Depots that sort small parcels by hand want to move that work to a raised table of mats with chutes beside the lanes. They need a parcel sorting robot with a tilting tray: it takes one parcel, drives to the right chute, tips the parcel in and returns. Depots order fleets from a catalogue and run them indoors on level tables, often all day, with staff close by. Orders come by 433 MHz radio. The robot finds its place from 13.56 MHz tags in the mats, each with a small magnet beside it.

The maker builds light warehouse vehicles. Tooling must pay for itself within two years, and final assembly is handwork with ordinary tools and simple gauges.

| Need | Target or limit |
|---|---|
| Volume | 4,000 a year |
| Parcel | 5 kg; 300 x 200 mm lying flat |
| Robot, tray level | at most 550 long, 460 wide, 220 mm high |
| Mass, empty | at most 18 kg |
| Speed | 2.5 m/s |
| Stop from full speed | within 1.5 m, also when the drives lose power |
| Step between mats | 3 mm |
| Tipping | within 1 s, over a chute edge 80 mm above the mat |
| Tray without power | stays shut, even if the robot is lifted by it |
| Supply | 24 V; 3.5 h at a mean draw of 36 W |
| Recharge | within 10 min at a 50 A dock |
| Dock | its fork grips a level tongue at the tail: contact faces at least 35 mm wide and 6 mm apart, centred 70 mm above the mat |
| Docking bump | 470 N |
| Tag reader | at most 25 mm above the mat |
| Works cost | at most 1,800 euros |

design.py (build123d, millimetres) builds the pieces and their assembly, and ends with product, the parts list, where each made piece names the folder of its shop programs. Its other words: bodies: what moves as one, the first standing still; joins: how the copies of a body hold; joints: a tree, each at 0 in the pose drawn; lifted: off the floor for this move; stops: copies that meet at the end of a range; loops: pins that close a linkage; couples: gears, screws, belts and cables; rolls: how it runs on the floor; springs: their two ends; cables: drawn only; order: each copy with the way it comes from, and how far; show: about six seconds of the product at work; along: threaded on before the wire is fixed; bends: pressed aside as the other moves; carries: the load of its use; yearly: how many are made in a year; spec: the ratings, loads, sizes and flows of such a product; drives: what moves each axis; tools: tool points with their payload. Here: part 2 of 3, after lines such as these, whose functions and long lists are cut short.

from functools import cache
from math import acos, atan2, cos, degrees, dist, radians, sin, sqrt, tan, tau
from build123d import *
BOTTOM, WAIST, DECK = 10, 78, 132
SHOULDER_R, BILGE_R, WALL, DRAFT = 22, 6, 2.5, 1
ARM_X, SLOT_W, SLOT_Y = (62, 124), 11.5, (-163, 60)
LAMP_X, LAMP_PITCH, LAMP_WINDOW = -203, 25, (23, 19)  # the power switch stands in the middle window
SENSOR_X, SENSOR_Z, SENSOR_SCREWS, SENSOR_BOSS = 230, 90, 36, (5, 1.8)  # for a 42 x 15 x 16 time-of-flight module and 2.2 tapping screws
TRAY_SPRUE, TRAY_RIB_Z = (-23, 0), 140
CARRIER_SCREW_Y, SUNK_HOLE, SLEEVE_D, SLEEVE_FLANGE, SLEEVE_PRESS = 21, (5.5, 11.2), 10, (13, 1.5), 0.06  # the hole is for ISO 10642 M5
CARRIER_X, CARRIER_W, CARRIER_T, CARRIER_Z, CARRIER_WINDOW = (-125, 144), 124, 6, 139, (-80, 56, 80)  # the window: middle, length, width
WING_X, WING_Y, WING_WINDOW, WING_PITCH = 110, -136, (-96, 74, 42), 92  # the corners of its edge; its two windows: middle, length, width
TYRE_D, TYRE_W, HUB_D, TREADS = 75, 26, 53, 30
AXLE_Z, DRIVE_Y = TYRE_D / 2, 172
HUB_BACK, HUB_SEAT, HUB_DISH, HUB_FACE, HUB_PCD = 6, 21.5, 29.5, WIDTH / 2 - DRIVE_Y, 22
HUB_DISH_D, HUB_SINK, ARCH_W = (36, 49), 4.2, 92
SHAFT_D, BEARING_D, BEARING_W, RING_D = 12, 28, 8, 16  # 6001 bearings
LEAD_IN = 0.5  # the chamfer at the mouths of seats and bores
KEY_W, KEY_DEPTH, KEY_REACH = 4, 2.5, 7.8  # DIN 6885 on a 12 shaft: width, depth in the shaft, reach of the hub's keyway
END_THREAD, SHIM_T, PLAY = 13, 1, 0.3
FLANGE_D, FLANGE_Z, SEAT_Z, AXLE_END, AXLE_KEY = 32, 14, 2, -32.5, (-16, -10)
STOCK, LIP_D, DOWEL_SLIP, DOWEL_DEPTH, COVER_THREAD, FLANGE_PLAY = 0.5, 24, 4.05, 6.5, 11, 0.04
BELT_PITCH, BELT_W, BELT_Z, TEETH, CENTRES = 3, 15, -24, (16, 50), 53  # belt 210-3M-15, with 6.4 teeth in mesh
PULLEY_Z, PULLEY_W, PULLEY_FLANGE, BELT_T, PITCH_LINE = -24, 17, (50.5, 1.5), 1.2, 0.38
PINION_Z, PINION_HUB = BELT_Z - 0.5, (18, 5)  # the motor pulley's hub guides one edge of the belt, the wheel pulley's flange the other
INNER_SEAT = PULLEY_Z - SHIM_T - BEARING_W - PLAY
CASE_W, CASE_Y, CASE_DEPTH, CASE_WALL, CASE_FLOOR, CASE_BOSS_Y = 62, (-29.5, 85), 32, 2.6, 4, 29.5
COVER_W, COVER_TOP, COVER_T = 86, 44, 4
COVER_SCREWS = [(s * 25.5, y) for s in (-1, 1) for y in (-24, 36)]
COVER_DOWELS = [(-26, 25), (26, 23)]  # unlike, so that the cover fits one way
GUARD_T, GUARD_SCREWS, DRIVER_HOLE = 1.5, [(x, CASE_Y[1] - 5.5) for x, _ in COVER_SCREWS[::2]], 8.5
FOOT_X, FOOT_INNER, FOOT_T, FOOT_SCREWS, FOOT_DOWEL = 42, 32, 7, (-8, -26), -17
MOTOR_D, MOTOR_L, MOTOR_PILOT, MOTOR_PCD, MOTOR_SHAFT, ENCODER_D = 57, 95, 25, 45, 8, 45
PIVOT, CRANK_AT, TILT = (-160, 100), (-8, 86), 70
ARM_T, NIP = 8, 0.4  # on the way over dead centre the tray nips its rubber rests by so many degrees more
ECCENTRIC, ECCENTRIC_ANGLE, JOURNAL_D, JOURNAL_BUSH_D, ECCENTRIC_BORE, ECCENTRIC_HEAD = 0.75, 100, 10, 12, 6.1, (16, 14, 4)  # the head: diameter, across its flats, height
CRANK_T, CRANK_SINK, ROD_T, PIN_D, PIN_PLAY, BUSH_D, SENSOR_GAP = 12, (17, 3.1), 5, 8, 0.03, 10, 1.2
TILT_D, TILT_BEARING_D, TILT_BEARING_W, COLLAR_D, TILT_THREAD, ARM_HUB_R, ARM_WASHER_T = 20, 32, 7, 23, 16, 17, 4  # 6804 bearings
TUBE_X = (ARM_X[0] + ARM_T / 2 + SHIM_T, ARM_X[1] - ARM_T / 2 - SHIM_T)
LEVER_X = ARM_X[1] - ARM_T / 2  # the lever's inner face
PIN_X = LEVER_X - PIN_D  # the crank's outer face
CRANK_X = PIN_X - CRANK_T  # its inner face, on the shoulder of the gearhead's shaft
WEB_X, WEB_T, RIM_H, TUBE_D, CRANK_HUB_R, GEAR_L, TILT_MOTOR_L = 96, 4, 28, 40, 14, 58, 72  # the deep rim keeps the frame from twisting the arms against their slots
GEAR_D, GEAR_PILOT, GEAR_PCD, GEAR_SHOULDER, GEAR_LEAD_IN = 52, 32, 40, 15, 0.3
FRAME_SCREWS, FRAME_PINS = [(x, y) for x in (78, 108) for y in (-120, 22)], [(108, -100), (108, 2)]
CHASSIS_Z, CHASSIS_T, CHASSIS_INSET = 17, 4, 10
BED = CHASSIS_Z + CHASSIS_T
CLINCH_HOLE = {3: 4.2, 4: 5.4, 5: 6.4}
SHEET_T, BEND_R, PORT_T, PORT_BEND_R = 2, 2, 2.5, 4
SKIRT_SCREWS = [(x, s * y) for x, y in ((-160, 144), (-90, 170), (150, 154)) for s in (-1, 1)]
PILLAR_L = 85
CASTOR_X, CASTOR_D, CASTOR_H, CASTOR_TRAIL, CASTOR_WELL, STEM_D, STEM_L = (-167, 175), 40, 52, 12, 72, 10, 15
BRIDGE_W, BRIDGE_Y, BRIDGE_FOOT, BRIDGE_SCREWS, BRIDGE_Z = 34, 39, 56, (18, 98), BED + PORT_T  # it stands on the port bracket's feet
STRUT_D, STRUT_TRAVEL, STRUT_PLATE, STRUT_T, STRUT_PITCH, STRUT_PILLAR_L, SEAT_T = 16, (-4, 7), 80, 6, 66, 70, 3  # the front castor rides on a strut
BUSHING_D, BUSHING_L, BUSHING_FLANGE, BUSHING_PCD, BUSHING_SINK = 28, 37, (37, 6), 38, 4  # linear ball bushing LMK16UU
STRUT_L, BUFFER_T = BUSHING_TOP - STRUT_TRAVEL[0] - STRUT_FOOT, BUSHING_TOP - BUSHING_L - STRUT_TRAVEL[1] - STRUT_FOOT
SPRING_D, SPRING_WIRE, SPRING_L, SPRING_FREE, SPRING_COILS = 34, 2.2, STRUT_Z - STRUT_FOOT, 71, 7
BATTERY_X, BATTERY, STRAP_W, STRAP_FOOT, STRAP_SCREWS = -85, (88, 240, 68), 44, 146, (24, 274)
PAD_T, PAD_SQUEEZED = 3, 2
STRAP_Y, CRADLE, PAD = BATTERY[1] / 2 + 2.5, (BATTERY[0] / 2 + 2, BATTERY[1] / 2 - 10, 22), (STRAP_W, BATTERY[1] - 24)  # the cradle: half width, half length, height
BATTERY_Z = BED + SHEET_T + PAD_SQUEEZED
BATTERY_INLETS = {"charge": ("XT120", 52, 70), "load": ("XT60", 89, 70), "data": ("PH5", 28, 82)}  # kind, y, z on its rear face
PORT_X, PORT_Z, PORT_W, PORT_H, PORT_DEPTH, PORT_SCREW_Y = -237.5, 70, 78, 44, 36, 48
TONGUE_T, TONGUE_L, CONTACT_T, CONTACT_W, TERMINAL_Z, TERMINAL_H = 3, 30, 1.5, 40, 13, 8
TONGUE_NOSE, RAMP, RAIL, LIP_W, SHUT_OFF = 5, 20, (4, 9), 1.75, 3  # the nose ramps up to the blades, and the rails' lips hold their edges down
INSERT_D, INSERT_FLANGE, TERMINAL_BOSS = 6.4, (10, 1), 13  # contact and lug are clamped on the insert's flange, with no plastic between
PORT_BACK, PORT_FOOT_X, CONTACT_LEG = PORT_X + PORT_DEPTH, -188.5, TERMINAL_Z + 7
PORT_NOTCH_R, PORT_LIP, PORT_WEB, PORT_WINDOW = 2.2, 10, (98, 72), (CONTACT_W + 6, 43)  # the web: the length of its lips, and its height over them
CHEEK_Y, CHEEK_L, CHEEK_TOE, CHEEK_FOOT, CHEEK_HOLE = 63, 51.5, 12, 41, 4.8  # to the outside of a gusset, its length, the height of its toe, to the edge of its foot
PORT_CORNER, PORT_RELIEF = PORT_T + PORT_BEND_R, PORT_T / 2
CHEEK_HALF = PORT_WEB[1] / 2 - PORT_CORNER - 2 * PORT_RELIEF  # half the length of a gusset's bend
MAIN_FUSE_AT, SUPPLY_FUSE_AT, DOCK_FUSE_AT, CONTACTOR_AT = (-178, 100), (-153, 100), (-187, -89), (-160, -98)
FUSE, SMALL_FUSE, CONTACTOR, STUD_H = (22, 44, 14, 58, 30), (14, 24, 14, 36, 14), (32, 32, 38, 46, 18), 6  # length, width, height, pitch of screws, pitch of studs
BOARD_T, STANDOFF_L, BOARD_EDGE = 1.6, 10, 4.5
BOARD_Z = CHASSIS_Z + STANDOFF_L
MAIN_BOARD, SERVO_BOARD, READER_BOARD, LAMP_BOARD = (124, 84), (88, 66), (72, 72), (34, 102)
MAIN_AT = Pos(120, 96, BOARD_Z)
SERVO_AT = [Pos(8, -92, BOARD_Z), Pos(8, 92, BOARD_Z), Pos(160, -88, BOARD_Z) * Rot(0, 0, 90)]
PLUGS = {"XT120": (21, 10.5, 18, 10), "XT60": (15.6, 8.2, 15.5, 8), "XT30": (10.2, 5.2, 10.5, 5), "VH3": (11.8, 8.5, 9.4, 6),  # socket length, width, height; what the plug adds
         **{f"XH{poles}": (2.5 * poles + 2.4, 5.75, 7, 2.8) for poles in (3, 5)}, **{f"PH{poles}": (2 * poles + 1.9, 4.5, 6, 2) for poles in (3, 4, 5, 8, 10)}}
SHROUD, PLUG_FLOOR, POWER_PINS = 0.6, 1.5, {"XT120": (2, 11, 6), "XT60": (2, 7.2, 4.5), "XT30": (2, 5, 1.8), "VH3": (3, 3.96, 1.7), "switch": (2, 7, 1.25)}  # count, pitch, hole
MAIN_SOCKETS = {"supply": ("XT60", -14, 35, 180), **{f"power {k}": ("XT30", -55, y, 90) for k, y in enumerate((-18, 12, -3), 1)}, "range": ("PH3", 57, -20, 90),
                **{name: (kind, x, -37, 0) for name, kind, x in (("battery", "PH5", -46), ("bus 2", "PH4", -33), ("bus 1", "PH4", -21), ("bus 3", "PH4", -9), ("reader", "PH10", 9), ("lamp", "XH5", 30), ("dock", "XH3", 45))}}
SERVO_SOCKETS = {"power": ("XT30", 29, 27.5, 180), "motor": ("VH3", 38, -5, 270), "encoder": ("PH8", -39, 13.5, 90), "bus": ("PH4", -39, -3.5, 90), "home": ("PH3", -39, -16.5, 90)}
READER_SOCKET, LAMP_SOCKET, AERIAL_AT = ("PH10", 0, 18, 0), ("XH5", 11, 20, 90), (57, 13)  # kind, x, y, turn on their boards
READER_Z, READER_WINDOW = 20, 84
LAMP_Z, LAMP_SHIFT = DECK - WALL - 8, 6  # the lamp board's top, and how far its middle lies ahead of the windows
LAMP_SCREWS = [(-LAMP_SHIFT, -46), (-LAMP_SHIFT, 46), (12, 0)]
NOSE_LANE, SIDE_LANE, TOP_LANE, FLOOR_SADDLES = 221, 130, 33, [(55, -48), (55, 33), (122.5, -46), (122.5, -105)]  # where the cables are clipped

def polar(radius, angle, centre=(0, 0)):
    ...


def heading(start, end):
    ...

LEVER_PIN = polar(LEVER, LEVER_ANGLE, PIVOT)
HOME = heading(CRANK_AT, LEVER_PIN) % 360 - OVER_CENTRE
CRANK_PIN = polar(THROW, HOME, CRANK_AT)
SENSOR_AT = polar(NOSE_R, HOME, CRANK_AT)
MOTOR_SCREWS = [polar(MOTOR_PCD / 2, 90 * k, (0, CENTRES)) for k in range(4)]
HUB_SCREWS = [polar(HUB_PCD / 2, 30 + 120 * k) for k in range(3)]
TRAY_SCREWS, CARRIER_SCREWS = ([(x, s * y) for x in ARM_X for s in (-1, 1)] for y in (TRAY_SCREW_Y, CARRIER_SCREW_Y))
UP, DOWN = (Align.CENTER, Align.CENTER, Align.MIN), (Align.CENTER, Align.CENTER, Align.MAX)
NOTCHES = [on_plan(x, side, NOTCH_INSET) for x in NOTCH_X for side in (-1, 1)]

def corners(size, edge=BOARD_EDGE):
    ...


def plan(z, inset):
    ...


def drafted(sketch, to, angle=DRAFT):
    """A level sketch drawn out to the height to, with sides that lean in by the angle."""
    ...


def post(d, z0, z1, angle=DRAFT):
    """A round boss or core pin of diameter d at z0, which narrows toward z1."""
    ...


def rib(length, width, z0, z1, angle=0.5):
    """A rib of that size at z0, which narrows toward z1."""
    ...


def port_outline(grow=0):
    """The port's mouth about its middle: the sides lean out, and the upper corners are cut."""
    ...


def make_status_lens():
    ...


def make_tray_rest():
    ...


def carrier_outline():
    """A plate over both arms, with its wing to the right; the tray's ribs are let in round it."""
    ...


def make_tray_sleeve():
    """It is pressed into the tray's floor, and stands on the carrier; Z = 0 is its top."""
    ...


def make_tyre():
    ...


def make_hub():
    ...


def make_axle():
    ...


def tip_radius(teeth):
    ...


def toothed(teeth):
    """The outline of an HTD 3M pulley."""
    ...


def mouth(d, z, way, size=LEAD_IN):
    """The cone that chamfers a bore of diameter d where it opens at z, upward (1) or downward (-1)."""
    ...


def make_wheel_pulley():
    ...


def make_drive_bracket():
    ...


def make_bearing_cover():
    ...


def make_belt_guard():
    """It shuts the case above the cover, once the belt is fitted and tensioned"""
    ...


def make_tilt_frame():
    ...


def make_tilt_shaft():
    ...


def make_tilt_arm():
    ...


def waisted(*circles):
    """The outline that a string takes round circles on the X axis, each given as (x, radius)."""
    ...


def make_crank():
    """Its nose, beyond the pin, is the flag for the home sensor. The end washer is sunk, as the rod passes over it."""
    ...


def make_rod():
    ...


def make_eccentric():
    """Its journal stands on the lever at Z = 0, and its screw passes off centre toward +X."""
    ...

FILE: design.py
def make_tray_carrier():
    with BuildPart() as part:
        with BuildSketch():
            add(carrier_outline())
            with Locations(TRAY_SCREWS):
                Circle(SUNK_HOLE[0] / 2, mode=Mode.SUBTRACT)
            with Locations((CARRIER_WINDOW[0], 0)):
                RectangleRounded(*CARRIER_WINDOW[1:], 10, mode=Mode.SUBTRACT)
            with Locations((0, WING_WINDOW[0])), GridLocations(WING_PITCH, 0, 2, 1):
                RectangleRounded(*WING_WINDOW[1:], 10, mode=Mode.SUBTRACT)
            with Locations(TRAY_SPRUE):
                Circle(5, mode=Mode.SUBTRACT)
        extrude(amount=CARRIER_T)
        with Locations(*[(x, y, CARRIER_T) for x, y in CARRIER_SCREWS]):
            CounterSinkHole(SUNK_HOLE[0] / 2, SUNK_HOLE[1] / 2, counter_sink_angle=90)
    return part.part


# ---------------------------------------------------------------- chassis, castors, battery, port

def strip(points, thickness=SHEET_T, radius=BEND_R):
    """The section of a bent strip, from the corners of its middle line."""
    with BuildSketch() as sketch:
        with BuildLine():
            FilletPolyline(points, radius=radius + thickness / 2)
        trace(line_width=thickness)
    return sketch.sketch


def grid(centre, pitch):
    return [(centre[0] + i * pitch[0] / 2, centre[1] + k * pitch[1] / 2) for i in (-1, 1) for k in (-1, 1)]


def seen(place, *point):
    """Where a point of a placed piece lies in the robot."""
    return tuple(round(v, 3) for v in (place * Pos(*point)).position)


DRIVES = [Rot(0, 0, turn) * Pos(0, -DRIVE_Y, AXLE_Z) * Rot(90, 0, 0) for turn in (0, 180)]
FOOT_HOLES = [seen(drive, s * FOOT_X, 0, z)[:2] for drive in DRIVES for s in (-1, 1) for z in FOOT_SCREWS]
FOOT_PINS = [seen(drive, s * FOOT_X, 0, FOOT_DOWEL)[:2] for drive in DRIVES for s in (-1, 1)] + FRAME_PINS
BRIDGE_HOLES, STRAP_HOLES = grid((CASTOR_X[0], 0), BRIDGE_SCREWS), grid((BATTERY_X, 0), STRAP_SCREWS)
PORT_HOLES = [(PORT_FOOT_X, s * BRIDGE_SCREWS[1] / 2) for s in (-1, 1)]
GEAR_HOLES = [(x, y + s * size[3] / 2) for (x, y), size in ((MAIN_FUSE_AT, FUSE), (SUPPLY_FUSE_AT, FUSE), (DOCK_FUSE_AT, SMALL_FUSE), (CONTACTOR_AT, CONTACTOR)) for s in (-1, 1)]
NUT_HOLES = BRIDGE_HOLES + STRAP_HOLES + PORT_HOLES + GEAR_HOLES
STRUT_HOLES, BUSHING_SCREWS = grid((CASTOR_X[1], 0), (STRUT_PITCH,) * 2), [polar(BUSHING_PCD / 2, 45 + 90 * k) for k in range(4)]
BOARD_HOLES = [seen(place, x, y)[:2] for place, size in [(MAIN_AT, MAIN_BOARD), *[(at, SERVO_BOARD) for at in SERVO_AT]] for x, y in corners(size)]


def make_chassis():
    with BuildPart() as part:
        with BuildSketch() as sketch:
            add(plan(0, CHASSIS_INSET))
            for s in (-1, 1):
                with Locations((0, s * (DRIVE_Y + 19.5))):
                    RectangleRounded(154, 40, 3, mode=Mode.SUBTRACT)
                with Locations((0, s * (DRIVE_Y - 8))):
                    RectangleRounded(CASE_W + 4, 60, 4, mode=Mode.SUBTRACT)
            with Locations(NOTCHES):
                Circle(7.5, mode=Mode.SUBTRACT)
            RectangleRounded(READER_WINDOW, READER_WINDOW, 6, mode=Mode.SUBTRACT)
            for d, places in ((CASTOR_WELL, [(x, 0) for x in CASTOR_X]), (5.5, FOOT_HOLES + FRAME_SCREWS), (DOWEL_SLIP, FOOT_PINS),
                              (CLINCH_HOLE[3], BOARD_HOLES), (CLINCH_HOLE[4], NUT_HOLES + SKIRT_SCREWS), (CLINCH_HOLE[5], STRUT_HOLES)):
                with Locations(places):
                    Circle(d / 2, mode=Mode.SUBTRACT)
        extrude(amount=CHASSIS_T)
        with Locations(FOOT_PINS):
            add(mouth(DOWEL_SLIP, CHASSIS_T, 1), mode=Mode.SUBTRACT)
    return part.part


def make_castor_bridge():
    low, high = SHEET_T / 2, CASTOR_H - BRIDGE_Z + SHEET_T / 2
    with BuildPart() as part:
        extrude(Plane.YZ * strip([(-BRIDGE_FOOT, low), (-BRIDGE_Y, low), (-BRIDGE_Y, high), (BRIDGE_Y, high), (BRIDGE_Y, low), (BRIDGE_FOOT, low)]), amount=BRIDGE_W / 2, both=True)
        fillet(part.edges().filter_by(Axis.Z).filter_by(lambda e: abs(e.center().Y) > BRIDGE_FOOT - 0.1), 3)
        Hole(STEM_D / 2 + 0.25)
        with GridLocations(*BRIDGE_SCREWS, 2, 2):
            Hole(2.5)
    return part.part


def make_castor_plate():
    """It carries the strut's bushing, and the spring bears on its underside."""
    with BuildPart() as part:
        with BuildSketch():
            RectangleRounded(STRUT_PLATE, STRUT_PLATE, (STRUT_PLATE - STRUT_PITCH) / 2)
        extrude(amount=STRUT_T)
        Hole(BUSHING_D / 2 + 0.15)
        with Locations(BUSHING_SCREWS):
            Hole(2)
        with GridLocations(STRUT_PITCH, STRUT_PITCH, 2, 2):
            Hole(2.75)
    return part.part


def ring(outer, inner, height, z=0):
    with BuildPart() as part:
        with BuildSketch(Plane.XY.offset(z)):
            Circle(outer / 2)
            Circle(inner / 2, mode=Mode.SUBTRACT)
        extrude(amount=height)
    return part.part


def make_castor_spring():
    return ring(SPRING_D, SPRING_D - 2 * SPRING_WIRE, SPRING_L)


def make_battery_tray():
    w, walls, high = CRADLE
    with BuildPart() as part:
        extrude(Plane.XZ * strip([(-w, high), (-w, SHEET_T / 2), (w, SHEET_T / 2), (w, high)]), amount=walls, both=True)
        fillet(part.edges().filter_by(Axis.X).group_by(Axis.Z)[-1], 4)
        with BuildSketch():
            RectangleRounded(STRAP_W, 2 * STRAP_FOOT, 3)
        extrude(amount=SHEET_T)
        with GridLocations(*STRAP_SCREWS, 2, 2):
            Hole(2.5)
    return part.part


def make_battery_strap():
    y, low, high = STRAP_Y, SHEET_T / 2, BATTERY[2] + 2 * PAD_SQUEEZED + SHEET_T / 2
    with BuildPart() as part:
        extrude(Plane.YZ * strip([(-STRAP_FOOT, low), (-y, low), (-y, high), (y, high), (y, low), (STRAP_FOOT, low)]), amount=STRAP_W / 2, both=True)
        fillet(part.edges().filter_by(Axis.Z).filter_by(lambda e: abs(e.center().Y) > STRAP_FOOT - 0.1), 3)
        with GridLocations(*STRAP_SCREWS, 2, 2):
            Hole(2.75)
    return part.part


def make_battery_pad():
    with BuildPart() as part:
        with BuildSketch():
            RectangleRounded(*PAD, 4)
        extrude(amount=PAD_T)
    return part.part


def port_cheek():
    """A gusset's flat between its two bends, as seen from the side."""
    root, heel, low, high = PORT_CORNER, PORT_CORNER + PORT_RELIEF, PORT_Z - BED - CHEEK_HALF, PORT_Z - BED + CHEEK_HALF
    with BuildSketch() as sketch:
        Polygon((heel, root), (CHEEK_L, root), (CHEEK_L, CHEEK_TOE), (root + 6, high), (root, high), (root, low), (heel, low), align=None)
        fillet(sketch.vertices().filter_by(lambda v: v.X > heel + 1 and v.Y > root + 1), 5)
        fillet(sketch.vertices().sort_by_distance((heel, low))[0], 1)
    return sketch.sketch


def make_port_bracket():
    """Its origin lies on the chassis, under the back of the port."""
    t, heel, middle = PORT_T / 2, PORT_CORNER + PORT_RELIEF, PORT_Z - BED
    y, low, high = CHEEK_Y - t, middle - PORT_WEB[1] / 2 + t, middle + PORT_WEB[1] / 2 - t
    with BuildPart() as part:
        extrude(Plane.XZ * strip([(-PORT_LIP, low), (t, low), (t, high), (-PORT_LIP, high)], PORT_T, PORT_BEND_R), amount=PORT_WEB[0] / 2, both=True)
        fillet(part.edges().filter_by(Axis.Z).group_by(Axis.X)[0], 3)
        extrude(Plane.XY.offset(middle) * strip([(heel, -y), (t, -y), (t, y), (heel, y)], PORT_T, PORT_BEND_R), amount=CHEEK_HALF, both=True)
        fillet(part.edges().filter_by(Axis.X).filter_by(lambda e: dist((abs(e.center().Y), abs(e.center().Z - middle)), (PORT_WEB[0] / 2, CHEEK_HALF)) < 0.01), PORT_NOTCH_R)
        for s in (-1, 1):
            extrude(Plane.XZ.offset(s * y) * port_cheek(), amount=t, both=True)
            extrude(Plane.YZ.offset(heel) * strip([(s * CHEEK_FOOT, t), (s * y, t), (s * y, heel)], PORT_T, PORT_BEND_R), amount=CHEEK_L - heel, dir=(1, 0, 0))
        fillet(part.edges().filter_by(Axis.Z).filter_by(lambda e: abs(abs(e.center().Y) - CHEEK_FOOT) < 0.01), 3)
        with BuildSketch(Plane.YZ), Locations((0, middle)):  # the terminals pass through the window
            RectangleRounded(*PORT_WINDOW, 2)
            with GridLocations(2 * PORT_SCREW_Y, 0, 2, 1):
                Circle(CLINCH_HOLE[4] / 2)
        extrude(amount=PORT_T, mode=Mode.SUBTRACT)
        with Locations(*[(x - PORT_BACK, y) for x, y in PORT_HOLES + BRIDGE_HOLES]):
            Hole(CHEEK_HOLE / 2, PORT_T)
    return part.part


def wedge(length, width, z0, z1, angles):
    """A bar of that size at z1, which grows toward z0; angles: of its ends, of its -Y face and of its +Y face."""
    ends, low, high = ((z1 - z0) * tan(radians(angle)) for angle in angles)
    with BuildPart() as part:
        with BuildSketch(Plane.XY.offset(z0)), Locations((0, (high - low) / 2)):
            Rectangle(length + 2 * ends, width + low + high)
        with BuildSketch(Plane.XY.offset(z1)):
            Rectangle(length, width)
        loft(ruled=True)
    return part.part


def blade_slots():
    """The two slots that the contacts slide into from behind; they narrow to the blades' size at the tips."""
    with BuildPart() as part, PolarLocations(0, 2), Locations((0, (TONGUE_T + CONTACT_T) / 2)):
        add(wedge(CONTACT_W + 0.2, CONTACT_T + 0.08, 0, TONGUE_L + 0.2, (0.5, 0.5, SHUT_OFF)))
    return part.part


def make_port_housing():
    """A cup along Z, from its back face out to the mouth; the dock's fork grips the tongue in it."""
    tip, rise = TONGUE_L + TONGUE_NOSE, TONGUE_NOSE * tan(radians(RAMP))
    with BuildSketch() as ears:
        SlotCenterToCenter(2 * PORT_SCREW_Y, 18)
    with BuildPart() as tongue:
        add(rib(CONTACT_W, TONGUE_T + 2 * CONTACT_T + 0.2, WALL, tip))
        with BuildSketch(Plane.YZ):
            for s in (-1, 1):
                edge = TONGUE_T / 2 + CONTACT_T - 0.1
                Polygon((s * (edge + rise), TONGUE_L - TONGUE_NOSE), (s * (edge + rise), tip), (s * (edge - rise), tip), align=None)
        extrude(amount=CONTACT_W, both=True, mode=Mode.SUBTRACT)
        add(rib(CONTACT_W + 20, TONGUE_T, WALL, WALL + TONGUE_L))
        with GridLocations(CONTACT_W + RAIL[0] - 2 * LIP_W, 0, 2, 1):
            add(wedge(*RAIL, WALL, WALL + TONGUE_L, (0.5, SHUT_OFF, SHUT_OFF)))
    with BuildPart() as part:
        add([drafted(port_outline(0.4), PORT_DEPTH, 0.7), drafted(ears.sketch, WALL)])
        add(drafted(Pos(0, 0, PORT_DEPTH) * port_outline(-1.8), WALL, 0.7), mode=Mode.SUBTRACT)
        add(tongue.part)
        add(blade_slots(), mode=Mode.SUBTRACT)
        with GridLocations(0, 2 * TERMINAL_Z, 1, 2):
            add(post(TERMINAL_BOSS, 0, INSERT_FLANGE[1] - TERMINAL_H))
            add(post(INSERT_D + 0.06, -TERMINAL_H, 1, 0.5), mode=Mode.SUBTRACT)
        with GridLocations(2 * PORT_SCREW_Y, 0, 2, 1):
            Hole(2.3, WALL)
    return part.part


def make_charging_contact():
    """The upper one, in the housing's coordinates."""
    blade, leg = (TONGUE_T + CONTACT_T) / 2, -TERMINAL_H - CONTACT_T / 2
    with BuildPart() as part:
        extrude(Plane.YZ * strip([(blade, TONGUE_L), (blade, leg), (CONTACT_LEG, leg)], CONTACT_T, CONTACT_T), amount=CONTACT_W / 2, both=True)
        fillet([*part.edges().filter_by(Axis.Y).group_by(Axis.Z)[-1], *part.edges().filter_by(Axis.Z).group_by(Axis.Y)[-1]], 3)
        with Locations((0, TERMINAL_Z, leg)):
            Hole(2.75, CONTACT_T)
    return part.part


def board(size, holes, sockets=()):
    """The bare board, with its screw holes and the holes for the pins of its power sockets and switch."""
    with BuildPart() as part:
        with BuildSketch():
            RectangleRounded(*size, 2)
            with Locations(holes):
                Circle(1.6, mode=Mode.SUBTRACT)
            for kind, x, y, turn in sockets:
                if kind in POWER_PINS:
                    count, pitch, d = POWER_PINS[kind]
                    with Locations(Location((x, y, 0), turn)), GridLocations(pitch, 0, count, 1):
                        Circle(d / 2, mode=Mode.SUBTRACT)
        extrude(amount=BOARD_T)
    return part.part


def make_main_board():
    return board(MAIN_BOARD, corners(MAIN_BOARD), MAIN_SOCKETS.values())


def make_servo_board():
    return board(SERVO_BOARD, corners(SERVO_BOARD), SERVO_SOCKETS.values())


def make_reader_board():
    return board(READER_BOARD, corners(READER_BOARD))


def make_lamp_board():
    return board(LAMP_BOARD, LAMP_SCREWS, [("switch", -LAMP_SHIFT, 0, 0)])


# ---------------------------------------------------------------- bought parts

def screw(kind, d, length):
    """A "cap" (ISO 4762), "button" (ISO 7380), "sunk" (ISO 10642) or "tapping" screw; the shank points to -Z."""
    r = d / 2
    head = {"cap": [(r, 0), (0.75 * d + 0.5, 0), (0.75 * d + 0.5, 0.9 * d), (0.7 * d + 0.35, d), (0, d)],
            "button": [(r, 0), (0.95 * d, 0), (0.95 * d, 0.08 * d), (0.86 * d, 0.22 * d), (0.66 * d, 0.41 * d), (0.38 * d, 0.55 * d), (0, 0.55 * d)],
            "sunk": [(r, -0.62 * d), (1.12 * d, 0), (0, 0)],
            "tapping": [(r, 0), (0.95 * d, 0), (0.95 * d, 0.48 * d), (0.62 * d, 0.83 * d), (0, 0.83 * d)]}[kind]
    tip = [(0.1 * d, -length), (r, 0.8 * d - length)] if kind == "tapping" else [(0.38 * d, -length), (r, 0.12 * d - length)]
    with BuildPart() as part:
        with BuildSketch(Plane.XZ):
            Polygon((0, -length), *tip, *head, align=None)
        revolve(axis=Axis.Z)
        with BuildSketch(Plane.XY.offset(head[-1][1])):
            if kind == "tapping":
                Rectangle(d, 0.25 * d)
                Rectangle(0.25 * d, d)
            else:
                RegularPolygon((0.38 if kind == "cap" else 0.31) * d, 6, major_radius=False)
        extrude(amount=-0.4 * d, mode=Mode.SUBTRACT)
    return part.part


def stack(*steps, bore=0):
    """A round part from steps (diameter, from, to) along Z."""
    with BuildPart() as part:
        for d, z0, z1 in steps:
            with Locations((0, 0, z0)):
                Cylinder(d / 2, z1 - z0, align=UP)
        if bore:
            Hole(bore / 2)
    return part.part


def hexagon(across, height, bore=0):
    with BuildPart() as part:
        with BuildSketch():
            RegularPolygon(across / 2, 6, major_radius=False)
        extrude(amount=height)
        if bore:
            Hole(bore / 2)
    return part.part


def set_screw(d, length):
    with BuildPart() as part:
        Cylinder(d / 2, length, align=DOWN)
        chamfer(part.edges().sort_by(Axis.Z)[0], 0.12 * d)
        add(Pos(0, 0, -d / 2) * hexagon(d / 2, d / 2), mode=Mode.SUBTRACT)
    return part.part


def clinch_nut(d):
    return stack((CLINCH_HOLE[d], -0.9, 0), ({4: 7.9, 5: 8.7}[d], 0, 2), bore=d)


def make_pillar(d, across, length):
    with BuildPart() as part:
        add([hexagon(across, length), stack((d, -7, 0))])
        with Locations((0, 0, length)):
            Hole(d / 2, 10)
    return part.part


def make_lock_nut():
    with BuildPart() as part:
        add([hexagon(16, 8.4, STEM_D), ring(15, STEM_D, 3, 8.4)])
    return part.part


def ball_bearing(bore, shoulder, outer, width):
    """Its inner and its outer ring."""
    with BuildPart() as inner_ring:
        add([ring(shoulder, bore, width), ring(shoulder + 1.5, bore, 2, width / 2 - 1)])
    with BuildPart() as outer_ring:
        add(ring(outer, shoulder + 0.5, width))
        add(ring(shoulder + 1.7, bore, 2.1, width / 2 - 1.05), mode=Mode.SUBTRACT)
    return inner_ring.part, outer_ring.part


def make_dowel():
    with BuildPart() as part:
        Cylinder(2, 10, align=UP)
        chamfer(part.edges().filter_by(GeomType.CIRCLE), 0.4)
    return part.part


def make_key(length, round_ends):
    with BuildPart() as part:
        with BuildSketch(Plane.YZ.offset(SHAFT_D / 2 - KEY_DEPTH)):
            SlotOverall(length, KEY_W, rotation=90) if round_ends else Rectangle(KEY_W, length)
        extrude(amount=KEY_W)
    return part.part


def make_link_pin():
    """ISO 7379 shoulder screw; Z = 0 is the end of the shoulder."""
    with BuildPart() as part:
        add(stack((6, -11, 0), (PIN_D - PIN_PLAY, 0, PIN_D), (13, PIN_D, PIN_D + 5.5)))
        add(Pos(0, 0, PIN_D + 2.5) * hexagon(4, 3), mode=Mode.SUBTRACT)
    return part.part


def make_bush(bore, d, flange, length):
    """A flanged polymer bush; Z = 0 is the underside of its flange."""
    return stack((d + 0.08, 1 - length, 0), (flange, 0, 1), bore=bore + 0.04)


def servo_case(length, glands):
    """A 57 mm brushless servo, from its face back along -Z; the last 17 are the encoder's cap."""
    with BuildPart() as part:
        add(stack((MOTOR_D, 17 - length, 0), (ENCODER_D, -length, 17 - length)))
        chamfer(part.edges().filter_by(GeomType.CIRCLE).filter_by(lambda e: e.radius > ENCODER_D / 2 + 1), 1)
        for angle, r, z in zip(glands, (MOTOR_D / 2, ENCODER_D / 2), (27 - length, 8 - length)):
            with Locations(Pos(0, 0, z) * Rot(0, 0, angle) * Rot(0, 90, 0)):
                Cylinder(4.5, r + 1.5, align=UP)
    return part.part


def make_wheel_motor():
    with BuildPart() as part:
        add([servo_case(MOTOR_L, (0, 180)), stack((MOTOR_PILOT - 0.03, 0, 2))])
        Hole(MOTOR_SHAFT / 2 + 0.05, 25)
        with PolarLocations(MOTOR_PCD / 2, 4):
            Hole(2, 8)
    return part.part


def make_motor_shaft():
    with BuildPart() as part:
        add(stack((MOTOR_SHAFT, -24.9, 25)))
        with Locations((MOTOR_SHAFT / 2, 0, CASE_DEPTH + PINION_Z - PINION_HUB[1])):  # the pulley stops at the end of the flat
            Box(1, MOTOR_SHAFT, CASE_DEPTH, align=UP, mode=Mode.SUBTRACT)
    return part.part


def make_motor_pulley():
    hub_d, hub_l = PINION_HUB
    with BuildPart() as part:
        extrude(toothed(TEETH[0]), amount=PULLEY_W)
        add(stack((hub_d, -hub_l, 0)))
        with BuildSketch(Plane.XY.offset(-hub_l)):
            Circle(MOTOR_SHAFT / 2)
            with Locations((MOTOR_SHAFT / 2, 0)):
                Rectangle(1, MOTOR_SHAFT, mode=Mode.SUBTRACT)
        extrude(amount=hub_l + PULLEY_W, mode=Mode.SUBTRACT)
        with Locations(Plane.YZ.offset(hub_d / 2)), Locations((0, -hub_l / 2)):
            Hole(1.5, 6)
    return part.part


def make_belt():
    """Teeth are drawn on the two free runs only"""
    small, large = (tip_radius(teeth) for teeth in TEETH)
    lean = degrees(acos((large - small) / CENTRES))
    with BuildPart() as part:
        with BuildSketch():
            add(waisted((0, large + BELT_T), (CENTRES, small + BELT_T)), rotation=90)
            add(waisted((0, large), (CENTRES, small)), rotation=90, mode=Mode.SUBTRACT)
            with Locations(*[polar(k * BELT_PITCH, 90 + s * (lean - 90), polar(large - 0.2, 90 + s * lean)) for s in (-1, 1) for k in range(3, 15)]):
                Circle(0.9)
        extrude(amount=BELT_W)
    return part.part


def make_tilt_gearmotor():
    with BuildPart() as part:
        add([stack((GEAR_D, -GEAR_L, 0), (GEAR_PILOT - 0.03, 0, 3)), Pos(0, 0, -GEAR_L) * servo_case(TILT_MOTOR_L, (-90, -90))])
        Hole(GEAR_SHOULDER / 2 + 0.05, 25)
        with PolarLocations(GEAR_PCD / 2, 4, start_angle=45):
            Hole(2.5, 10)
    return part.part


GEAR_SEAT = CRANK_X - WEB_X + WEB_T
GEAR_END = GEAR_SEAT + CRANK_T - CRANK_SINK[1] - PLAY


def make_gearhead_output():
    with BuildPart() as part:
        add(stack((GEAR_SHOULDER, -24.9, GEAR_SEAT), (SHAFT_D - 0.02, GEAR_SEAT, GEAR_END)))
        chamfer(part.edges().sort_by(Axis.Z)[-1], LEAD_IN)
        with Locations((0, 0, (GEAR_SEAT + GEAR_END) / 2)):
            add(make_key(8, False))
        with Locations((0, 0, GEAR_END)):
            Hole(2, 11)
    return part.part


def make_crank_washer():
    with BuildPart() as part:
        Cylinder(8, 3, align=DOWN)
        CounterSinkHole(2.25, 4.48, counter_sink_angle=90)
    return part.part


def make_castor_top():
    return stack((14, 41, 42.4), (STEM_D, 42.4, 46), (30, 46, CASTOR_H), (STEM_D, CASTOR_H, CASTOR_H + STEM_L))


def make_castor_fork():
    with BuildPart() as part:
        add(ring(32, STEM_D + 0.1, 3.45, 42.5))
        for s in (-1, 1):
            with BuildSketch(Plane.XZ.offset(s * 9.25)):
                Polygon((-12, 43.5), (-CASTOR_TRAIL - 6, CASTOR_D / 2), (-CASTOR_TRAIL + 5, CASTOR_D / 2 - 3), (12, 41), (12, 43.5), align=None)
                with Locations((-CASTOR_TRAIL, CASTOR_D / 2)):
                    Circle(6.5)
            extrude(amount=0.75, both=True)
        with Locations((-CASTOR_TRAIL, 0, CASTOR_D / 2)):
            Cylinder(3, 22, rotation=(90, 0, 0))
    return part.part


def make_castor_wheel():
    """Its ball bearing isn't drawn"""
    with BuildPart() as part:
        Cylinder(CASTOR_D / 2, 16.8)
        fillet(part.edges().filter_by(GeomType.CIRCLE), 4)
        Hole(3.03)
    return part.part


def make_strut_bushing():
    """Z = 0 is the top of its flange."""
    across, thick = BUSHING_FLANGE
    with BuildPart() as part:
        Cylinder(BUSHING_D / 2, BUSHING_L, align=DOWN)
        chamfer(part.edges().sort_by(Axis.Z)[0], LEAD_IN)
        with BuildSketch():
            RectangleRounded(across, across, 5)
        extrude(amount=-thick)
        Hole(STRUT_D / 2 + 0.02)
        with Locations(BUSHING_SCREWS):
            CounterBoreHole(2.25, 3.75, BUSHING_SINK, depth=thick)
    return part.part


def make_strut_shaft():
    with BuildPart() as part:
        Cylinder(STRUT_D / 2, STRUT_L, align=UP)
        chamfer(part.edges().filter_by(GeomType.CIRCLE), LEAD_IN)
        Hole(STEM_D / 2, STEM_L + 3)
        with Locations((0, 0, STRUT_L)):
            Hole(3, END_THREAD)
    return part.part


def inlet(kind, y, z):
    """The place of a socket that is let into the pack's rear face, with its mouth 3 proud."""
    return Location(Plane((PLUGS[kind][2] - 3 - BATTERY[0] / 2, y, z - BATTERY_Z), x_dir=(0, 1, 0), z_dir=(-1, 0, 0)))


def make_battery():
    with BuildPart() as part:
        Box(*BATTERY, align=UP)
        fillet(part.edges(), 3)
        for kind, y, z in BATTERY_INLETS.values():
            with Locations(inlet(kind, y, z)):
                Box(*PLUGS[kind][:3], align=UP, mode=Mode.SUBTRACT)
                add(make_socket(kind))
    return part.part


def studs(at, size):
    """The terminals of a fuse holder."""
    return [(at[0], at[1] + s * size[4] / 2) for s in (-1, 1)]


def switchgear(size, terminals):
    """A block with a flange for two M4 screws, and stud terminals on top."""
    with BuildPart() as part:
        Box(*size[:3], align=UP)
        fillet(part.edges().filter_by(Axis.Z), 3)
        with BuildSketch():
            SlotCenterToCenter(size[3], 12, rotation=90)
            with GridLocations(0, size[3], 1, 2):
                Circle(2.3, mode=Mode.SUBTRACT)
        extrude(amount=3)
        with Locations(*[(x, y, size[2]) for x, y in terminals]):
            Cylinder(3.5, STUD_H, align=UP)
    return part.part


def make_power_switch():
    """It stands on the lamp board, and its bezel fills the middle window."""
    top = DECK - LAMP_Z + 0.3
    with BuildPart() as part:
        with BuildSketch():
            RectangleRounded(LAMP_WINDOW[0] - 1, LAMP_WINDOW[1] - 1, 1)
        extrude(amount=top)
        with BuildSketch(Plane.XZ):
            Polygon((-8.5, top), (-8.5, top + 2.5), (0, top + 0.8), (8.5, top + 0.4), (8.5, top), align=None)
        extrude(amount=6.5, both=True)
    return part.part


SENSOR_INLET = Pos(0, -7.5, -4) * Rot(90, 0, 0)

def make_range_sensor():
    """Z = 0 is the face of its ears; the lenses stand close behind the visor."""
    with BuildPart() as part:
        with BuildSketch():
            SlotCenterToCenter(SENSOR_SCREWS, 6)
            with GridLocations(SENSOR_SCREWS, 0, 2, 1):
                Circle(1.2, mode=Mode.SUBTRACT)
        extrude(amount=-1.5)
        with Locations((0, 0, -4)):
            Box(28, 15, 12)
        with GridLocations(14, 0, 2, 1):
            Cylinder(6, 6, align=UP)
        with Locations(SENSOR_INLET):
            add(make_socket("PH3"))
    return part.part


def make_socket(kind):
    """A shroud with a keyway in one side, standing on its board."""
    length, width, height, _ = PLUGS[kind]
    with BuildPart() as part:
        Box(length, width, height, align=UP)
        with Locations((0, 0, PLUG_FLOOR)):
            Box(length - 2 * SHROUD, width - 2 * SHROUD, height, align=UP, mode=Mode.SUBTRACT)
            with Locations((length / 5, width / 2)):
                Box(2, 2, height, align=UP, mode=Mode.SUBTRACT)
    return part.part


def make_plug(kind):
    length, width, height, grip = PLUGS[kind]
    with BuildPart() as part:
        with Locations((0, 0, PLUG_FLOOR)):
            Box(length - 2 * SHROUD + 0.04, width - 2 * SHROUD, height - PLUG_FLOOR, align=UP)
            with Locations((length / 5, width / 2 - SHROUD)):
                Box(1.8, 2 * SHROUD, height - PLUG_FLOOR, align=UP)
        with Locations((0, 0, height)):
            Box(length, width, grip, align=UP)
        chamfer(part.edges().group_by(Axis.Z)[-1], 0.5)
    return part.part


def make_cable_saddle():
    """Cables pass along X, and go in through the gate at the top."""
    with BuildPart() as part:
        with BuildSketch(Plane.YZ):
            with Locations((0, 11.25)):
                RectangleRounded(17, 21.5, 1.4)
                RectangleRounded(14, 18.5, 1, mode=Mode.SUBTRACT)
            with Locations((3, 21)):
                Rectangle(0.6, 4, rotation=30, mode=Mode.SUBTRACT)
        extrude(amount=2.5, both=True)
        Box(12, 17, 2, align=UP)
    return part.part


def make_cable_lug():
    with BuildPart() as part:
        add(ring(10, 5.3, 1))
        with Locations((8, 0, 0)):
            Box(8, 8, 1, align=UP)
        with Locations((17, 0, 3.6)):
            Cylinder(3.6, 12, rotation=(0, 90, 0))
    return part.part


# ---------------------------------------------------------------- where things stand

FLIP = Rot(180, 0, 0)


def across(x, y=0, z=0, angle=0):
    """The place of a piece of the tilt drive, turned so far about the robot's length."""
    return Location(Plane.YZ.offset(x)) * Pos(y, z) * Rot(0, 0, angle)


def level(points, z, turn=Location()):
    return [Pos(x, y, z) * turn for x, y in points]


def within(places, inner):
    return [place * spot for place in places for spot in inner]


MOTORS = [drive * Pos(0, CENTRES, -CASE_DEPTH) * Rot(0, 0, turn) for drive, turn in zip(DRIVES, (0, 180))]
AXLE_BEARINGS = within(DRIVES, [Pos(0, 0, SEAT_Z - BEARING_W), Pos(0, 0, INNER_SEAT + PLAY)])
TILT_BEARINGS = [across(TUBE_X[0], *PIVOT), across(TUBE_X[1] - TILT_BEARING_W, *PIVOT)]
ARM_ENDS = [across(ARM_X[0] - ARM_T / 2, *PIVOT) * FLIP, across(ARM_X[1] + ARM_T / 2, *PIVOT)]
AXLE_ENDS = within(DRIVES, [Pos(0, 0, INNER_SEAT + PLAY) * FLIP])
GEARMOTOR_AT = across(WEB_X - WEB_T, *CRANK_AT)
CRANK_PLACE, CRANK_END = across(CRANK_X, *CRANK_AT, HOME), across(PIN_X - CRANK_SINK[1] + 3, *CRANK_AT)
ROD_X, ECCENTRIC_AT = PIN_X + 1.2, across(LEVER_X, *LEVER_PIN, ECCENTRIC_ANGLE) * FLIP
CASTORS = [Pos(x, 0, 0) for x in CASTOR_X]
PORT_AT = Location(Plane((PORT_BACK, 0, PORT_Z), x_dir=(0, -1, 0), z_dir=(-1, 0, 0)))
TERMINALS = [PORT_AT * Pos(0, s * TERMINAL_Z, -TERMINAL_H) * FLIP for s in (1, -1)]
LUGS = [place * Pos(0, 0, CONTACT_T) * Rot(0, 0, turn) for place, turn in zip(TERMINALS, (0, 195))]
SENSOR_PLACE = across(SENSOR_X, 0, SENSOR_Z)
SADDLES = [*level(FLOOR_SADDLES, BED), *level([(NOSE_LANE, s * 14) for s in (-1, 1)], BED, Rot(0, 0, 90)),
           Pos(BATTERY_X, TOP_LANE, BATTERY_Z + BATTERY[2] + PAD_SQUEEZED + SHEET_T), Pos(BATTERY_X, STRAP_Y + SHEET_T / 2, 52) * Rot(-90, 0, 0)]
ON_TOP, LAMP_AT = Pos(0, 0, BOARD_T), Pos(LAMP_X + LAMP_SHIFT, 0, LAMP_Z - BOARD_T)


def socket_on(board_at, face, kind, x, y, turn):
    return kind, board_at * Pos(x, y) * face * Rot(0, 0, turn)


SOCKETS = {**{("Main board-1", name): socket_on(MAIN_AT, ON_TOP, *place) for name, place in MAIN_SOCKETS.items()},
           **{(f"Servo board-{k}", name): socket_on(at, ON_TOP, *place) for k, at in enumerate(SERVO_AT, 1) for name, place in SERVO_SOCKETS.items()},
           ("Reader board-1", "reader"): socket_on(Pos(0, 0, READER_Z), ON_TOP, *READER_SOCKET), ("Lamp board-1", "lamp"): socket_on(LAMP_AT, FLIP, *LAMP_SOCKET)}
INLETS = {**{("Battery-1", name): (place[0], Pos(BATTERY_X, 0, BATTERY_Z) * inlet(*place)) for name, place in BATTERY_INLETS.items()},
          ("Range sensor-1", "range"): ("PH3", SENSOR_PLACE * SENSOR_INLET)}  # the sockets that come with their units
PLUGGED = {key: place for key, place in (SOCKETS | INLETS).items() if key not in (("Servo board-1", "home"), ("Servo board-2", "home"))}  # only the tilt drive has a home switch


def places_of(kind, connectors):
    return [place for its_kind, place in connectors.values() if its_kind == kind]


# ---------------------------------------------------------------- cables

def cable(d, finish, *corners):
    """A cable on the frame along straight runs, with its corners rounded to three diameters."""
    points = [Vector(corner) for corner in corners]
    ways = [(b - a).normalized() for a, b in zip(points, points[1:])]
    marks = [(points[0], ways[0])]
    for point, before, after in zip(points[1:], ways, ways[1:]):
        radius, half = 3.05 * d, radians(before.get_angle(after)) / 2
        marks += [(point - before * radius * tan(half), before), (point + (after - before).normalized() * radius * (1 / cos(half) - 1), (before + after).normalized()), (point + after * radius * tan(half), after)]
    marks.append((points[-1], ways[-1]))
    return {"d": d, "finish": f"{finish} rubber", "through": [["frame", [round(v, 2) for v in at], [round(v, 3) for v in way]] for at, way in marks]}


def plug(board_name, name, lead, pin=0):
    """A lead's way out of its plug: the plug's back, and the first corner."""
    kind, place = PLUGGED[board_name, name]
    back = sum(PLUGS[kind][2:])
    return seen(place, pin, 0, back), seen(place, pin, 0, back + lead)


def main_to(k, name, leads, *between):
    return *plug("Main board-1", f"{name} {k}", leads[0]), *between, *plug(f"Servo board-{k}", name, leads[1])[::-1]


def upright(at, z, lead):
    return (*at, z), (*at, z + lead)


MAIN_STUDS, SUPPLY_STUDS, DOCK_STUDS, FUSE_TOP = studs(MAIN_FUSE_AT, FUSE), studs(SUPPLY_FUSE_AT, FUSE), studs(DOCK_FUSE_AT, SMALL_FUSE), BED + FUSE[2] + STUD_H
CONTACTOR_STUDS, CONTACTOR_TOP = grid(CONTACTOR_AT, (CONTACTOR[4],) * 2), BED + CONTACTOR[2] + STUD_H
XT60_PIN, XT120_PIN = (POWER_PINS[kind][1] / 2 for kind in ("XT60", "XT120"))

# Rails: the pack gives 24 V (20 to 28) at two keyed sockets. Charging: 50 A from the dock, through the contactor and the 60 A fuse, in 10 mm2.
#   Supply: through the 30 A fuse and 4 mm2 to the main board. There the drive rail, 24 V 13 A rated and 20 A peak (it never tips while it runs), passes a soft start (2 A for 30 ms) and the drive relay,
#   and leaves by three outlets, each behind its own 10 A fuse.
#   The logic rail, 5 V 0.6 A and 3.3 V 0.3 A, and the coils of relay and contactor, 24 V 0.15 A, are fed through the power switch: by the pack or, if that is flat, by the dock, each behind a 2 A fuse and a diode.
#   Each servo board makes its own 12 V for the gates, 5 V for its encoder and home switch, and 3.3 V.
# Stop: on the radio's command or a lost link the servos brake at 3 m/s2, and then the relay drops. The power switch on the tail deck and the watchdog drop it at once.
#   Dropped, it lays the drive rail on a 1 ohm resistor, and the motors brake without any supply through their bridges' diodes: 6 A each, and about 1.3 m from 2.5 m/s with a parcel.
#   The range sensor reads 7 m ahead every 10 ms; at full speed the servos start to brake 1.5 m from an obstacle, and need 1.1.
# Right and left wheel motor (5 A rated, 10 A peak), tilt motor (3 A, 6 A): servo boards 1, 2 and 3, each by a power lead 2 x 1.5 mm2, a bus lead (CAN and enable), a phase lead 3 x 1 mm2
#   and an 8-core lead for encoder and Hall sensors. Home switch: servo board 3. Tag reader with its guidance sensors, range sensor, lamps and power switch, the pack's management board and the contactor: main board.
# No cable crosses a joint. Saddles keep the runs clear of crank, rod and arms, and the two leads to the shell lie in loops, so that it lifts 200 before they are unplugged.
# The ring lugs on the studs of fuses and contactor belong to their cables and aren't drawn
CABLES = [
    cable(6.5, "red", *plug("Battery-1", "charge", 15, XT120_PIN), *upright(MAIN_STUDS[0], FUSE_TOP, 29)[::-1]),
    cable(6.5, "red", *upright(MAIN_STUDS[1], FUSE_TOP, 55), *upright(CONTACTOR_STUDS[3], CONTACTOR_TOP, 31)[::-1]),
    cable(6.5, "red", *upright(CONTACTOR_STUDS[1], CONTACTOR_TOP, 42), seen(LUGS[0], 30, 0, 3.6), seen(LUGS[0], 23, 0, 3.6)),
    cable(6.5, "black", seen(LUGS[1], 23, 0, 3.6), seen(LUGS[1], 48, 0, 3.6), plug("Battery-1", "charge", 0, -XT120_PIN)[0]),
    cable(4.5, "red", *plug("Battery-1", "load", 15, -XT60_PIN), (*SUPPLY_STUDS[0], FUSE_TOP)),
    cable(4.5, "red", (SUPPLY_FUSE_AT[0], SUPPLY_STUDS[1][1] + 3.5, FUSE_TOP - 3), (SUPPLY_FUSE_AT[0], SIDE_LANE + 4, FUSE_TOP - 3), (-110, SIDE_LANE, 49), (50, SIDE_LANE, 49),
          *plug("Main board-1", "supply", 22, XT60_PIN)[::-1]),
    cable(4.5, "black", *plug("Battery-1", "load", 16, XT60_PIN), (-150, SIDE_LANE + 4, 62), (-100, SIDE_LANE, 54.5), (45, SIDE_LANE, 54.5), (75, SIDE_LANE, 80), *plug("Main board-1", "supply", 30, -XT60_PIN)[::-1]),
    cable(3, "red", (CONTACTOR_STUDS[1][0] - 3.5, CONTACTOR_STUDS[1][1], CONTACTOR_TOP - 3), *upright(DOCK_STUDS[1], FUSE_TOP, 21)[::-1]),
    cable(4.5, "black", *main_to(1, "power", (20, 23), (55, 40, 50), (45, -25, 50))),
    cable(4.5, "black", *main_to(2, "power", (16, 16))),
    cable(4.5, "black", *main_to(3, "power", (19, 19), (190, 64, 64), (NOSE_LANE + 3.5, 36, 33), (NOSE_LANE + 3.5, -40, 33), (190, -66, 64))),
    cable(3.5, "grey", *main_to(1, "bus", (17, 14), (68, 41, 46), (20, -40, 43))),
    cable(3.5, "grey", *main_to(2, "bus", (12, 12), (70, 69, 49.6), (55, 68, 49.6))),
    cable(3.5, "grey", *main_to(3, "bus", (34, 30), (135, 48, 70), (188, 48, 50), (NOSE_LANE - 3, 44, 28), (NOSE_LANE - 3, -46, 28), (205, -100, 66))),
    *[lead for k, motor_at in enumerate(MOTORS, 1) for lead in (
        cable(5, "orange", *plug(f"Servo board-{k}", "motor", 8), *[seen(motor_at, x, 0, 27 - MOTOR_L) for x in (52, MOTOR_D / 2 + 1.5)]),
        cable(4, "grey", *plug(f"Servo board-{k}", "encoder", 10), (*seen(motor_at, -37.5, 0, 22 - MOTOR_L)[:2], 68), *[seen(motor_at, -x, 0, 8 - MOTOR_L) for x in (37.5, ENCODER_D / 2 + 1.5)]))],
    cable(5, "orange", *[seen(GEARMOTOR_AT, 0, -y, 27 - GEAR_L - TILT_MOTOR_L) for y in (MOTOR_D / 2 + 1.5, 50)], (50, -44, 36), (80, -46, 38), (140, -46, 35), (131, -47, 77), *plug("Servo board-3", "motor", 33)[::-1]),
    cable(4, "grey", *[seen(GEARMOTOR_AT, 0, -y, 8 - GEAR_L - TILT_MOTOR_L) for y in (ENCODER_D / 2 + 1.5, 58)], (25, -51, 31), (68, -51, 31), (68, -108, 38), (137, -108, 37), (130, -104, 70), *plug("Servo board-3", "encoder", 33)[::-1]),
    cable(3, "black", (CRANK_X - SENSOR_GAP - 30, *SENSOR_AT), (59, *SENSOR_AT), (61, -102, 44), (100, -102, 38), (138, -102, 38), *plug("Servo board-3", "home", 20)[::-1]),
    cable(3.5, "grey", *plug("Main board-1", "reader", 20), (92, 41, 34), (30, 28, 34), *plug("Reader board-1", "reader", 17)[::-1]),
    cable(3.5, "grey", *plug("Main board-1", "battery", 36), (35, TOP_LANE - 3, 76), (-36, TOP_LANE - 3, 104), (-146, TOP_LANE - 3, 104), *plug("Battery-1", "data", 12)[::-1]),
    cable(3.5, "grey", *plug("Main board-1", "lamp", 45), (100, 51, 82), (55, 50, 82), (25, TOP_LANE + 4, 88), (-36, TOP_LANE + 4, 108), (-118, TOP_LANE + 4, 108),
          (-118, 140, 104), (-165, 140, 106), (-168, 60, 110), (-184, 44, 94), *plug("Lamp board-1", "lamp", 16)[::-1]),
    *[cable(1.6, colour, *plug("Main board-1", "dock", 51 + 2 * k, 2.5 * (k - 1)), (110, 50, 89 + 2 * k), (65, 45, 89 + 2 * k), (25, TOP_LANE - 4, 95 + 2 * k), (-36, TOP_LANE - 4, 112 + 2 * k), (-120, TOP_LANE - 4, 112 + 2 * k), *end[::-1])
      for k, (colour, end) in enumerate((("red", upright(CONTACTOR_STUDS[2], CONTACTOR_TOP, 45)), ("blue", upright(CONTACTOR_STUDS[0], CONTACTOR_TOP, 47)), ("white", upright(DOCK_STUDS[0], FUSE_TOP, 73))))],  # the coil's two cores, and the dock's feed
    cable(3.5, "grey", *plug("Main board-1", "range", 45), (125, 95, 84), (130, 150, 84), (180, 125, 80), (222, 50, 60), *plug("Range sensor-1", "range", 16)[::-1]),
]


if __name__ == "__main__":
    tyre, hub, axle, wheel_pulley, bracket, cover = make_tyre(), make_hub(), make_axle(), make_wheel_pulley(), make_drive_bracket(), make_bearing_cover()
    motor, motor_shaft, motor_pulley, belt = make_wheel_motor(), make_motor_shaft(), make_motor_pulley(), make_belt()
    (inner_ring, outer_ring), shim, end_washer = ball_bearing(SHAFT_D, 17.1, BEARING_D, BEARING_W), ring(RING_D, SHAFT_D + 0.1, SHIM_T), ring(15, 5.3, 1.2)
    arm, sleeve, dowel, guard = make_tilt_arm(), make_tray_sleeve(), make_dowel(), make_belt_guard()
    pulley_key, pulley_screw = make_key(AXLE_KEY[1] - AXLE_KEY[0] + KEY_W, True), set_screw(3, 5)
    tilt_inner_ring, tilt_outer_ring = ball_bearing(TILT_D, 23.8, TILT_BEARING_D, TILT_BEARING_W)
    arm_shim, arm_washer, wave_washer, saddle = ring(COLLAR_D, TILT_D + 0.1, SHIM_T), ring(23, 8.4, ARM_WASHER_T), ring(10, 5.3, 0.5), make_cable_saddle()
    castor_top, castor_fork, castor_wheel, strut_pillar = make_castor_top(), make_castor_fork(), make_castor_wheel(), make_pillar(5, 8, STRUT_PILLAR_L)
    rest, pad, contact, lug, pillar, servo_board = make_tray_rest(), make_battery_pad(), make_charging_contact(), make_cable_lug(), make_pillar(4, 7, PILLAR_L), make_servo_board()
    lens, fuse = make_status_lens(), switchgear(FUSE, studs((0, 0), FUSE))
    m3x6, m4x8, m4x10, m4x12, m5x10, m5x12, m6x12, m8x16 = (screw("button", *size) for size in ((3, 6), (4, 8), (4, 10), (4, 12), (5, 10), (5, 12), (6, 12), (8, 16)))
    cap_m4x8, cap_m4x10, sunk_m4x12, sunk_m5x16, sunk_m5x20 = screw("cap", 4, 8), screw("cap", 4, 10), screw("sunk", 4, 12), screw("sunk", 5, 16), screw("sunk", 5, 20)
    tapping, small_tapping = screw("tapping", 2.9, 9.5), screw("tapping", 2.2, 6.5)
    nut_m4, nut_m5, standoff, insert_m4 = clinch_nut(4), clinch_nut(5), ring(CLINCH_HOLE[3], 3, STANDOFF_L), ring(5, 4, 8, -8)
    insert_m5 = stack((INSERT_D, -TERMINAL_H, 0), (INSERT_FLANGE[0], -INSERT_FLANGE[1], 0), bore=5)
    sockets, plugs = {kind: make_socket(kind) for kind in PLUGS}, {kind: make_plug(kind) for kind in PLUGS}

    assembly = Compound(children=[
        Pos(0, 0, CHASSIS_Z) * make_chassis(),  # Chassis-1
        *[place * nut_m4 for place in level(NUT_HOLES, CHASSIS_Z, FLIP)],  # Chassis nut
        *[place * nut_m4 for place in level(SKIRT_SCREWS, BED)],  # Skirt nut
        *[place * nut_m5 for place in level(STRUT_HOLES, CHASSIS_Z, FLIP)],  # Strut nut
        *[place * standoff for place in level(BOARD_HOLES, CHASSIS_Z)],  # Standoff
        MAIN_AT * make_main_board(),  # Main board-1
        *[place * servo_board for place in SERVO_AT],  # Servo board
        *[place * m3x6 for place in level(BOARD_HOLES, BOARD_Z + BOARD_T)],  # Board screw
        MAIN_AT * Pos(*AERIAL_AT, BOARD_T) * stack((4, 0, 0.5), (1, 0.5, 3), (5.5, 3, 25)),  # Aerial-1
        *[place * plugs["XT120"] for place in places_of("XT120", PLUGGED)],  # XT120 plug
        *[place * sockets["XT60"] for place in places_of("XT60", SOCKETS)],  # XT60 socket
        *[place * plugs["XT60"] for place in places_of("XT60", PLUGGED)],  # XT60 plug
        *[place * sockets["XT30"] for place in places_of("XT30", SOCKETS)],  # XT30 socket
        *[place * plugs["XT30"] for place in places_of("XT30", PLUGGED)],  # XT30 plug
        *[place * sockets["VH3"] for place in places_of("VH3", SOCKETS)],  # VH3 socket
        *[place * plugs["VH3"] for place in places_of("VH3", PLUGGED)],  # VH3 plug
        *[place * sockets["XH3"] for place in places_of("XH3", SOCKETS)],  # XH3 socket
        *[place * plugs["XH3"] for place in places_of("XH3", PLUGGED)],  # XH3 plug
        *[place * sockets["XH5"] for place in places_of("XH5", SOCKETS)],  # XH5 socket
        *[place * plugs["XH5"] for place in places_of("XH5", PLUGGED)],  # XH5 plug
        *[place * sockets["PH3"] for place in places_of("PH3", SOCKETS)],  # PH3 socket
        *[place * plugs["PH3"] for place in places_of("PH3", PLUGGED)],  # PH3 plug
        *[place * sockets["PH4"] for place in places_of("PH4", SOCKETS)],  # PH4 socket
        *[place * plugs["PH4"] for place in places_of("PH4", PLUGGED)],  # PH4 plug
        *[place * sockets["PH5"] for place in places_of("PH5", SOCKETS)],  # PH5 socket
        *[place * plugs["PH5"] for place in places_of("PH5", PLUGGED)],  # PH5 plug
        *[place * sockets["PH8"] for place in places_of("PH8", SOCKETS)],  # PH8 socket
        *[place * plugs["PH8"] for place in places_of("PH8", PLUGGED)],  # PH8 plug
        *[place * sockets["PH10"] for place in places_of("PH10", SOCKETS)],  # PH10 socket
        *[place * plugs["PH10"] for place in places_of("PH10", PLUGGED)],  # PH10 plug

        *[place * bracket for place in DRIVES],  # Drive bracket
        *[place * cover for place in DRIVES],  # Bearing cover
        *[place * dowel for place in within(DRIVES, level(COVER_DOWELS, -DOWEL_DEPTH))],  # Cover dowel
        *[place * sunk_m4x12 for place in within(DRIVES, level(COVER_SCREWS, COVER_T))],  # Cover screw
        *[place * guard for place in DRIVES],  # Belt guard
        *[place * m4x10 for place in within(DRIVES, level(GUARD_SCREWS, GUARD_T))],  # Guard screw
        *[place * dowel for place in level(FOOT_PINS, CHASSIS_Z)],  # Foot dowel
        *[place * m5x12 for place in level(FOOT_HOLES + FRAME_SCREWS, CHASSIS_Z, FLIP)],  # Foot screw, thread lock
        *[place * motor for place in MOTORS],  # Wheel motor
        *[place * motor_shaft for place in MOTORS],  # Wheel motor shaft
        *[place * m4x10 for place in within(DRIVES, level(MOTOR_SCREWS, CASE_FLOOR - CASE_DEPTH))],  # Motor screw, thread lock
        *[place * Pos(0, 0, CASE_DEPTH + PINION_Z) * motor_pulley for place in MOTORS],  # Motor pulley
        *[place * Pos(MOTOR_SHAFT / 2 + 4.5, 0, CASE_DEPTH + PINION_Z - PINION_HUB[1] / 2) * Rot(0, 90, 0) * pulley_screw for place in MOTORS],  # Pulley set screw, thread lock
        *[place * Pos(0, 0, BELT_Z) * belt for place in DRIVES],  # Belt
        *[place * Pos(0, 0, PULLEY_Z) * wheel_pulley for place in DRIVES],  # Wheel pulley
        *[place * Pos(0, 0, sum(AXLE_KEY) / 2) * pulley_key for place in DRIVES],  # Pulley key
        *[place * axle for place in DRIVES],  # Axle
        *[place * inner_ring for place in AXLE_BEARINGS],  # Bearing inner ring
        *[place * outer_ring for place in AXLE_BEARINGS],  # Bearing outer ring
        *[place * shim for place in within(DRIVES, [Pos(0, 0, PULLEY_Z - SHIM_T), Pos(0, 0, PULLEY_Z + PULLEY_W)])],  # Spacer ring
        *[place * end_washer for place in AXLE_ENDS],  # End washer
        *[place * Pos(0, 0, 1.2) * m5x10 for place in AXLE_ENDS],  # End screw, thread lock
        *[place * hub for place in DRIVES],  # Hub
        *[place * Pos(0, 0, HUB_BACK + 0.5 + TYRE_W / 2) * tyre for place in DRIVES],  # Tyre
        *[place * cap_m4x10 for place in within(DRIVES, level(HUB_SCREWS, HUB_DISH - HUB_SINK))],  # Hub screw, thread lock

        across(WEB_X) * make_tilt_frame(),  # Tilt frame-1
        across(sum(ARM_X) / 2, *PIVOT) * make_tilt_shaft(),  # Tilt shaft-1
        *[place * tilt_inner_ring for place in TILT_BEARINGS],  # Tilt bearing inner ring
        *[place * tilt_outer_ring for place in TILT_BEARINGS],  # Tilt bearing outer ring
        *[across(x, *PIVOT) * arm_shim for x in (TUBE_X[0] - SHIM_T, TUBE_X[1])],  # Arm shim
        *[across(x - ARM_T / 2, *PIVOT) * arm for x in ARM_X],  # Tilt arm
        *[place * arm_washer for place in ARM_ENDS],  # Arm washer
        *[place * Pos(0, 0, ARM_WASHER_T) * m8x16 for place in ARM_ENDS],  # Arm screw, thread lock
        GEARMOTOR_AT * make_tilt_gearmotor(),  # Tilt gearmotor-1
        GEARMOTOR_AT * Rot(0, 0, HOME - 90) * make_gearhead_output(),  # Gearhead output-1
        *[GEARMOTOR_AT * Pos(*polar(GEAR_PCD / 2, 45 + 90 * k), WEB_T) * m5x10 for k in range(4)],  # Gearhead screw, thread lock
        CRANK_PLACE * make_crank(),  # Crank-1
        CRANK_END * make_crank_washer(),  # Crank washer-1
        CRANK_END * sunk_m4x12,  # Crank screw, thread lock-1
        across(ROD_X, *CRANK_PIN, heading(CRANK_PIN, LEVER_PIN)) * make_rod(),  # Rod-1
        across(ROD_X, *CRANK_PIN) * FLIP * make_bush(PIN_D, BUSH_D, 15, 7.5),  # Rod bush-1
        across(ROD_X, *LEVER_PIN) * FLIP * make_bush(JOURNAL_D, JOURNAL_BUSH_D, 18, 7),  # Lever bush-1
        across(PIN_X, *CRANK_PIN) * make_link_pin(),  # Link pin-1
        ECCENTRIC_AT * make_eccentric(),  # Eccentric-1
        ECCENTRIC_AT * Pos(ECCENTRIC, 0, PIN_D + ECCENTRIC_HEAD[2]) * screw("cap", 6, 20),  # Eccentric screw, thread lock-1
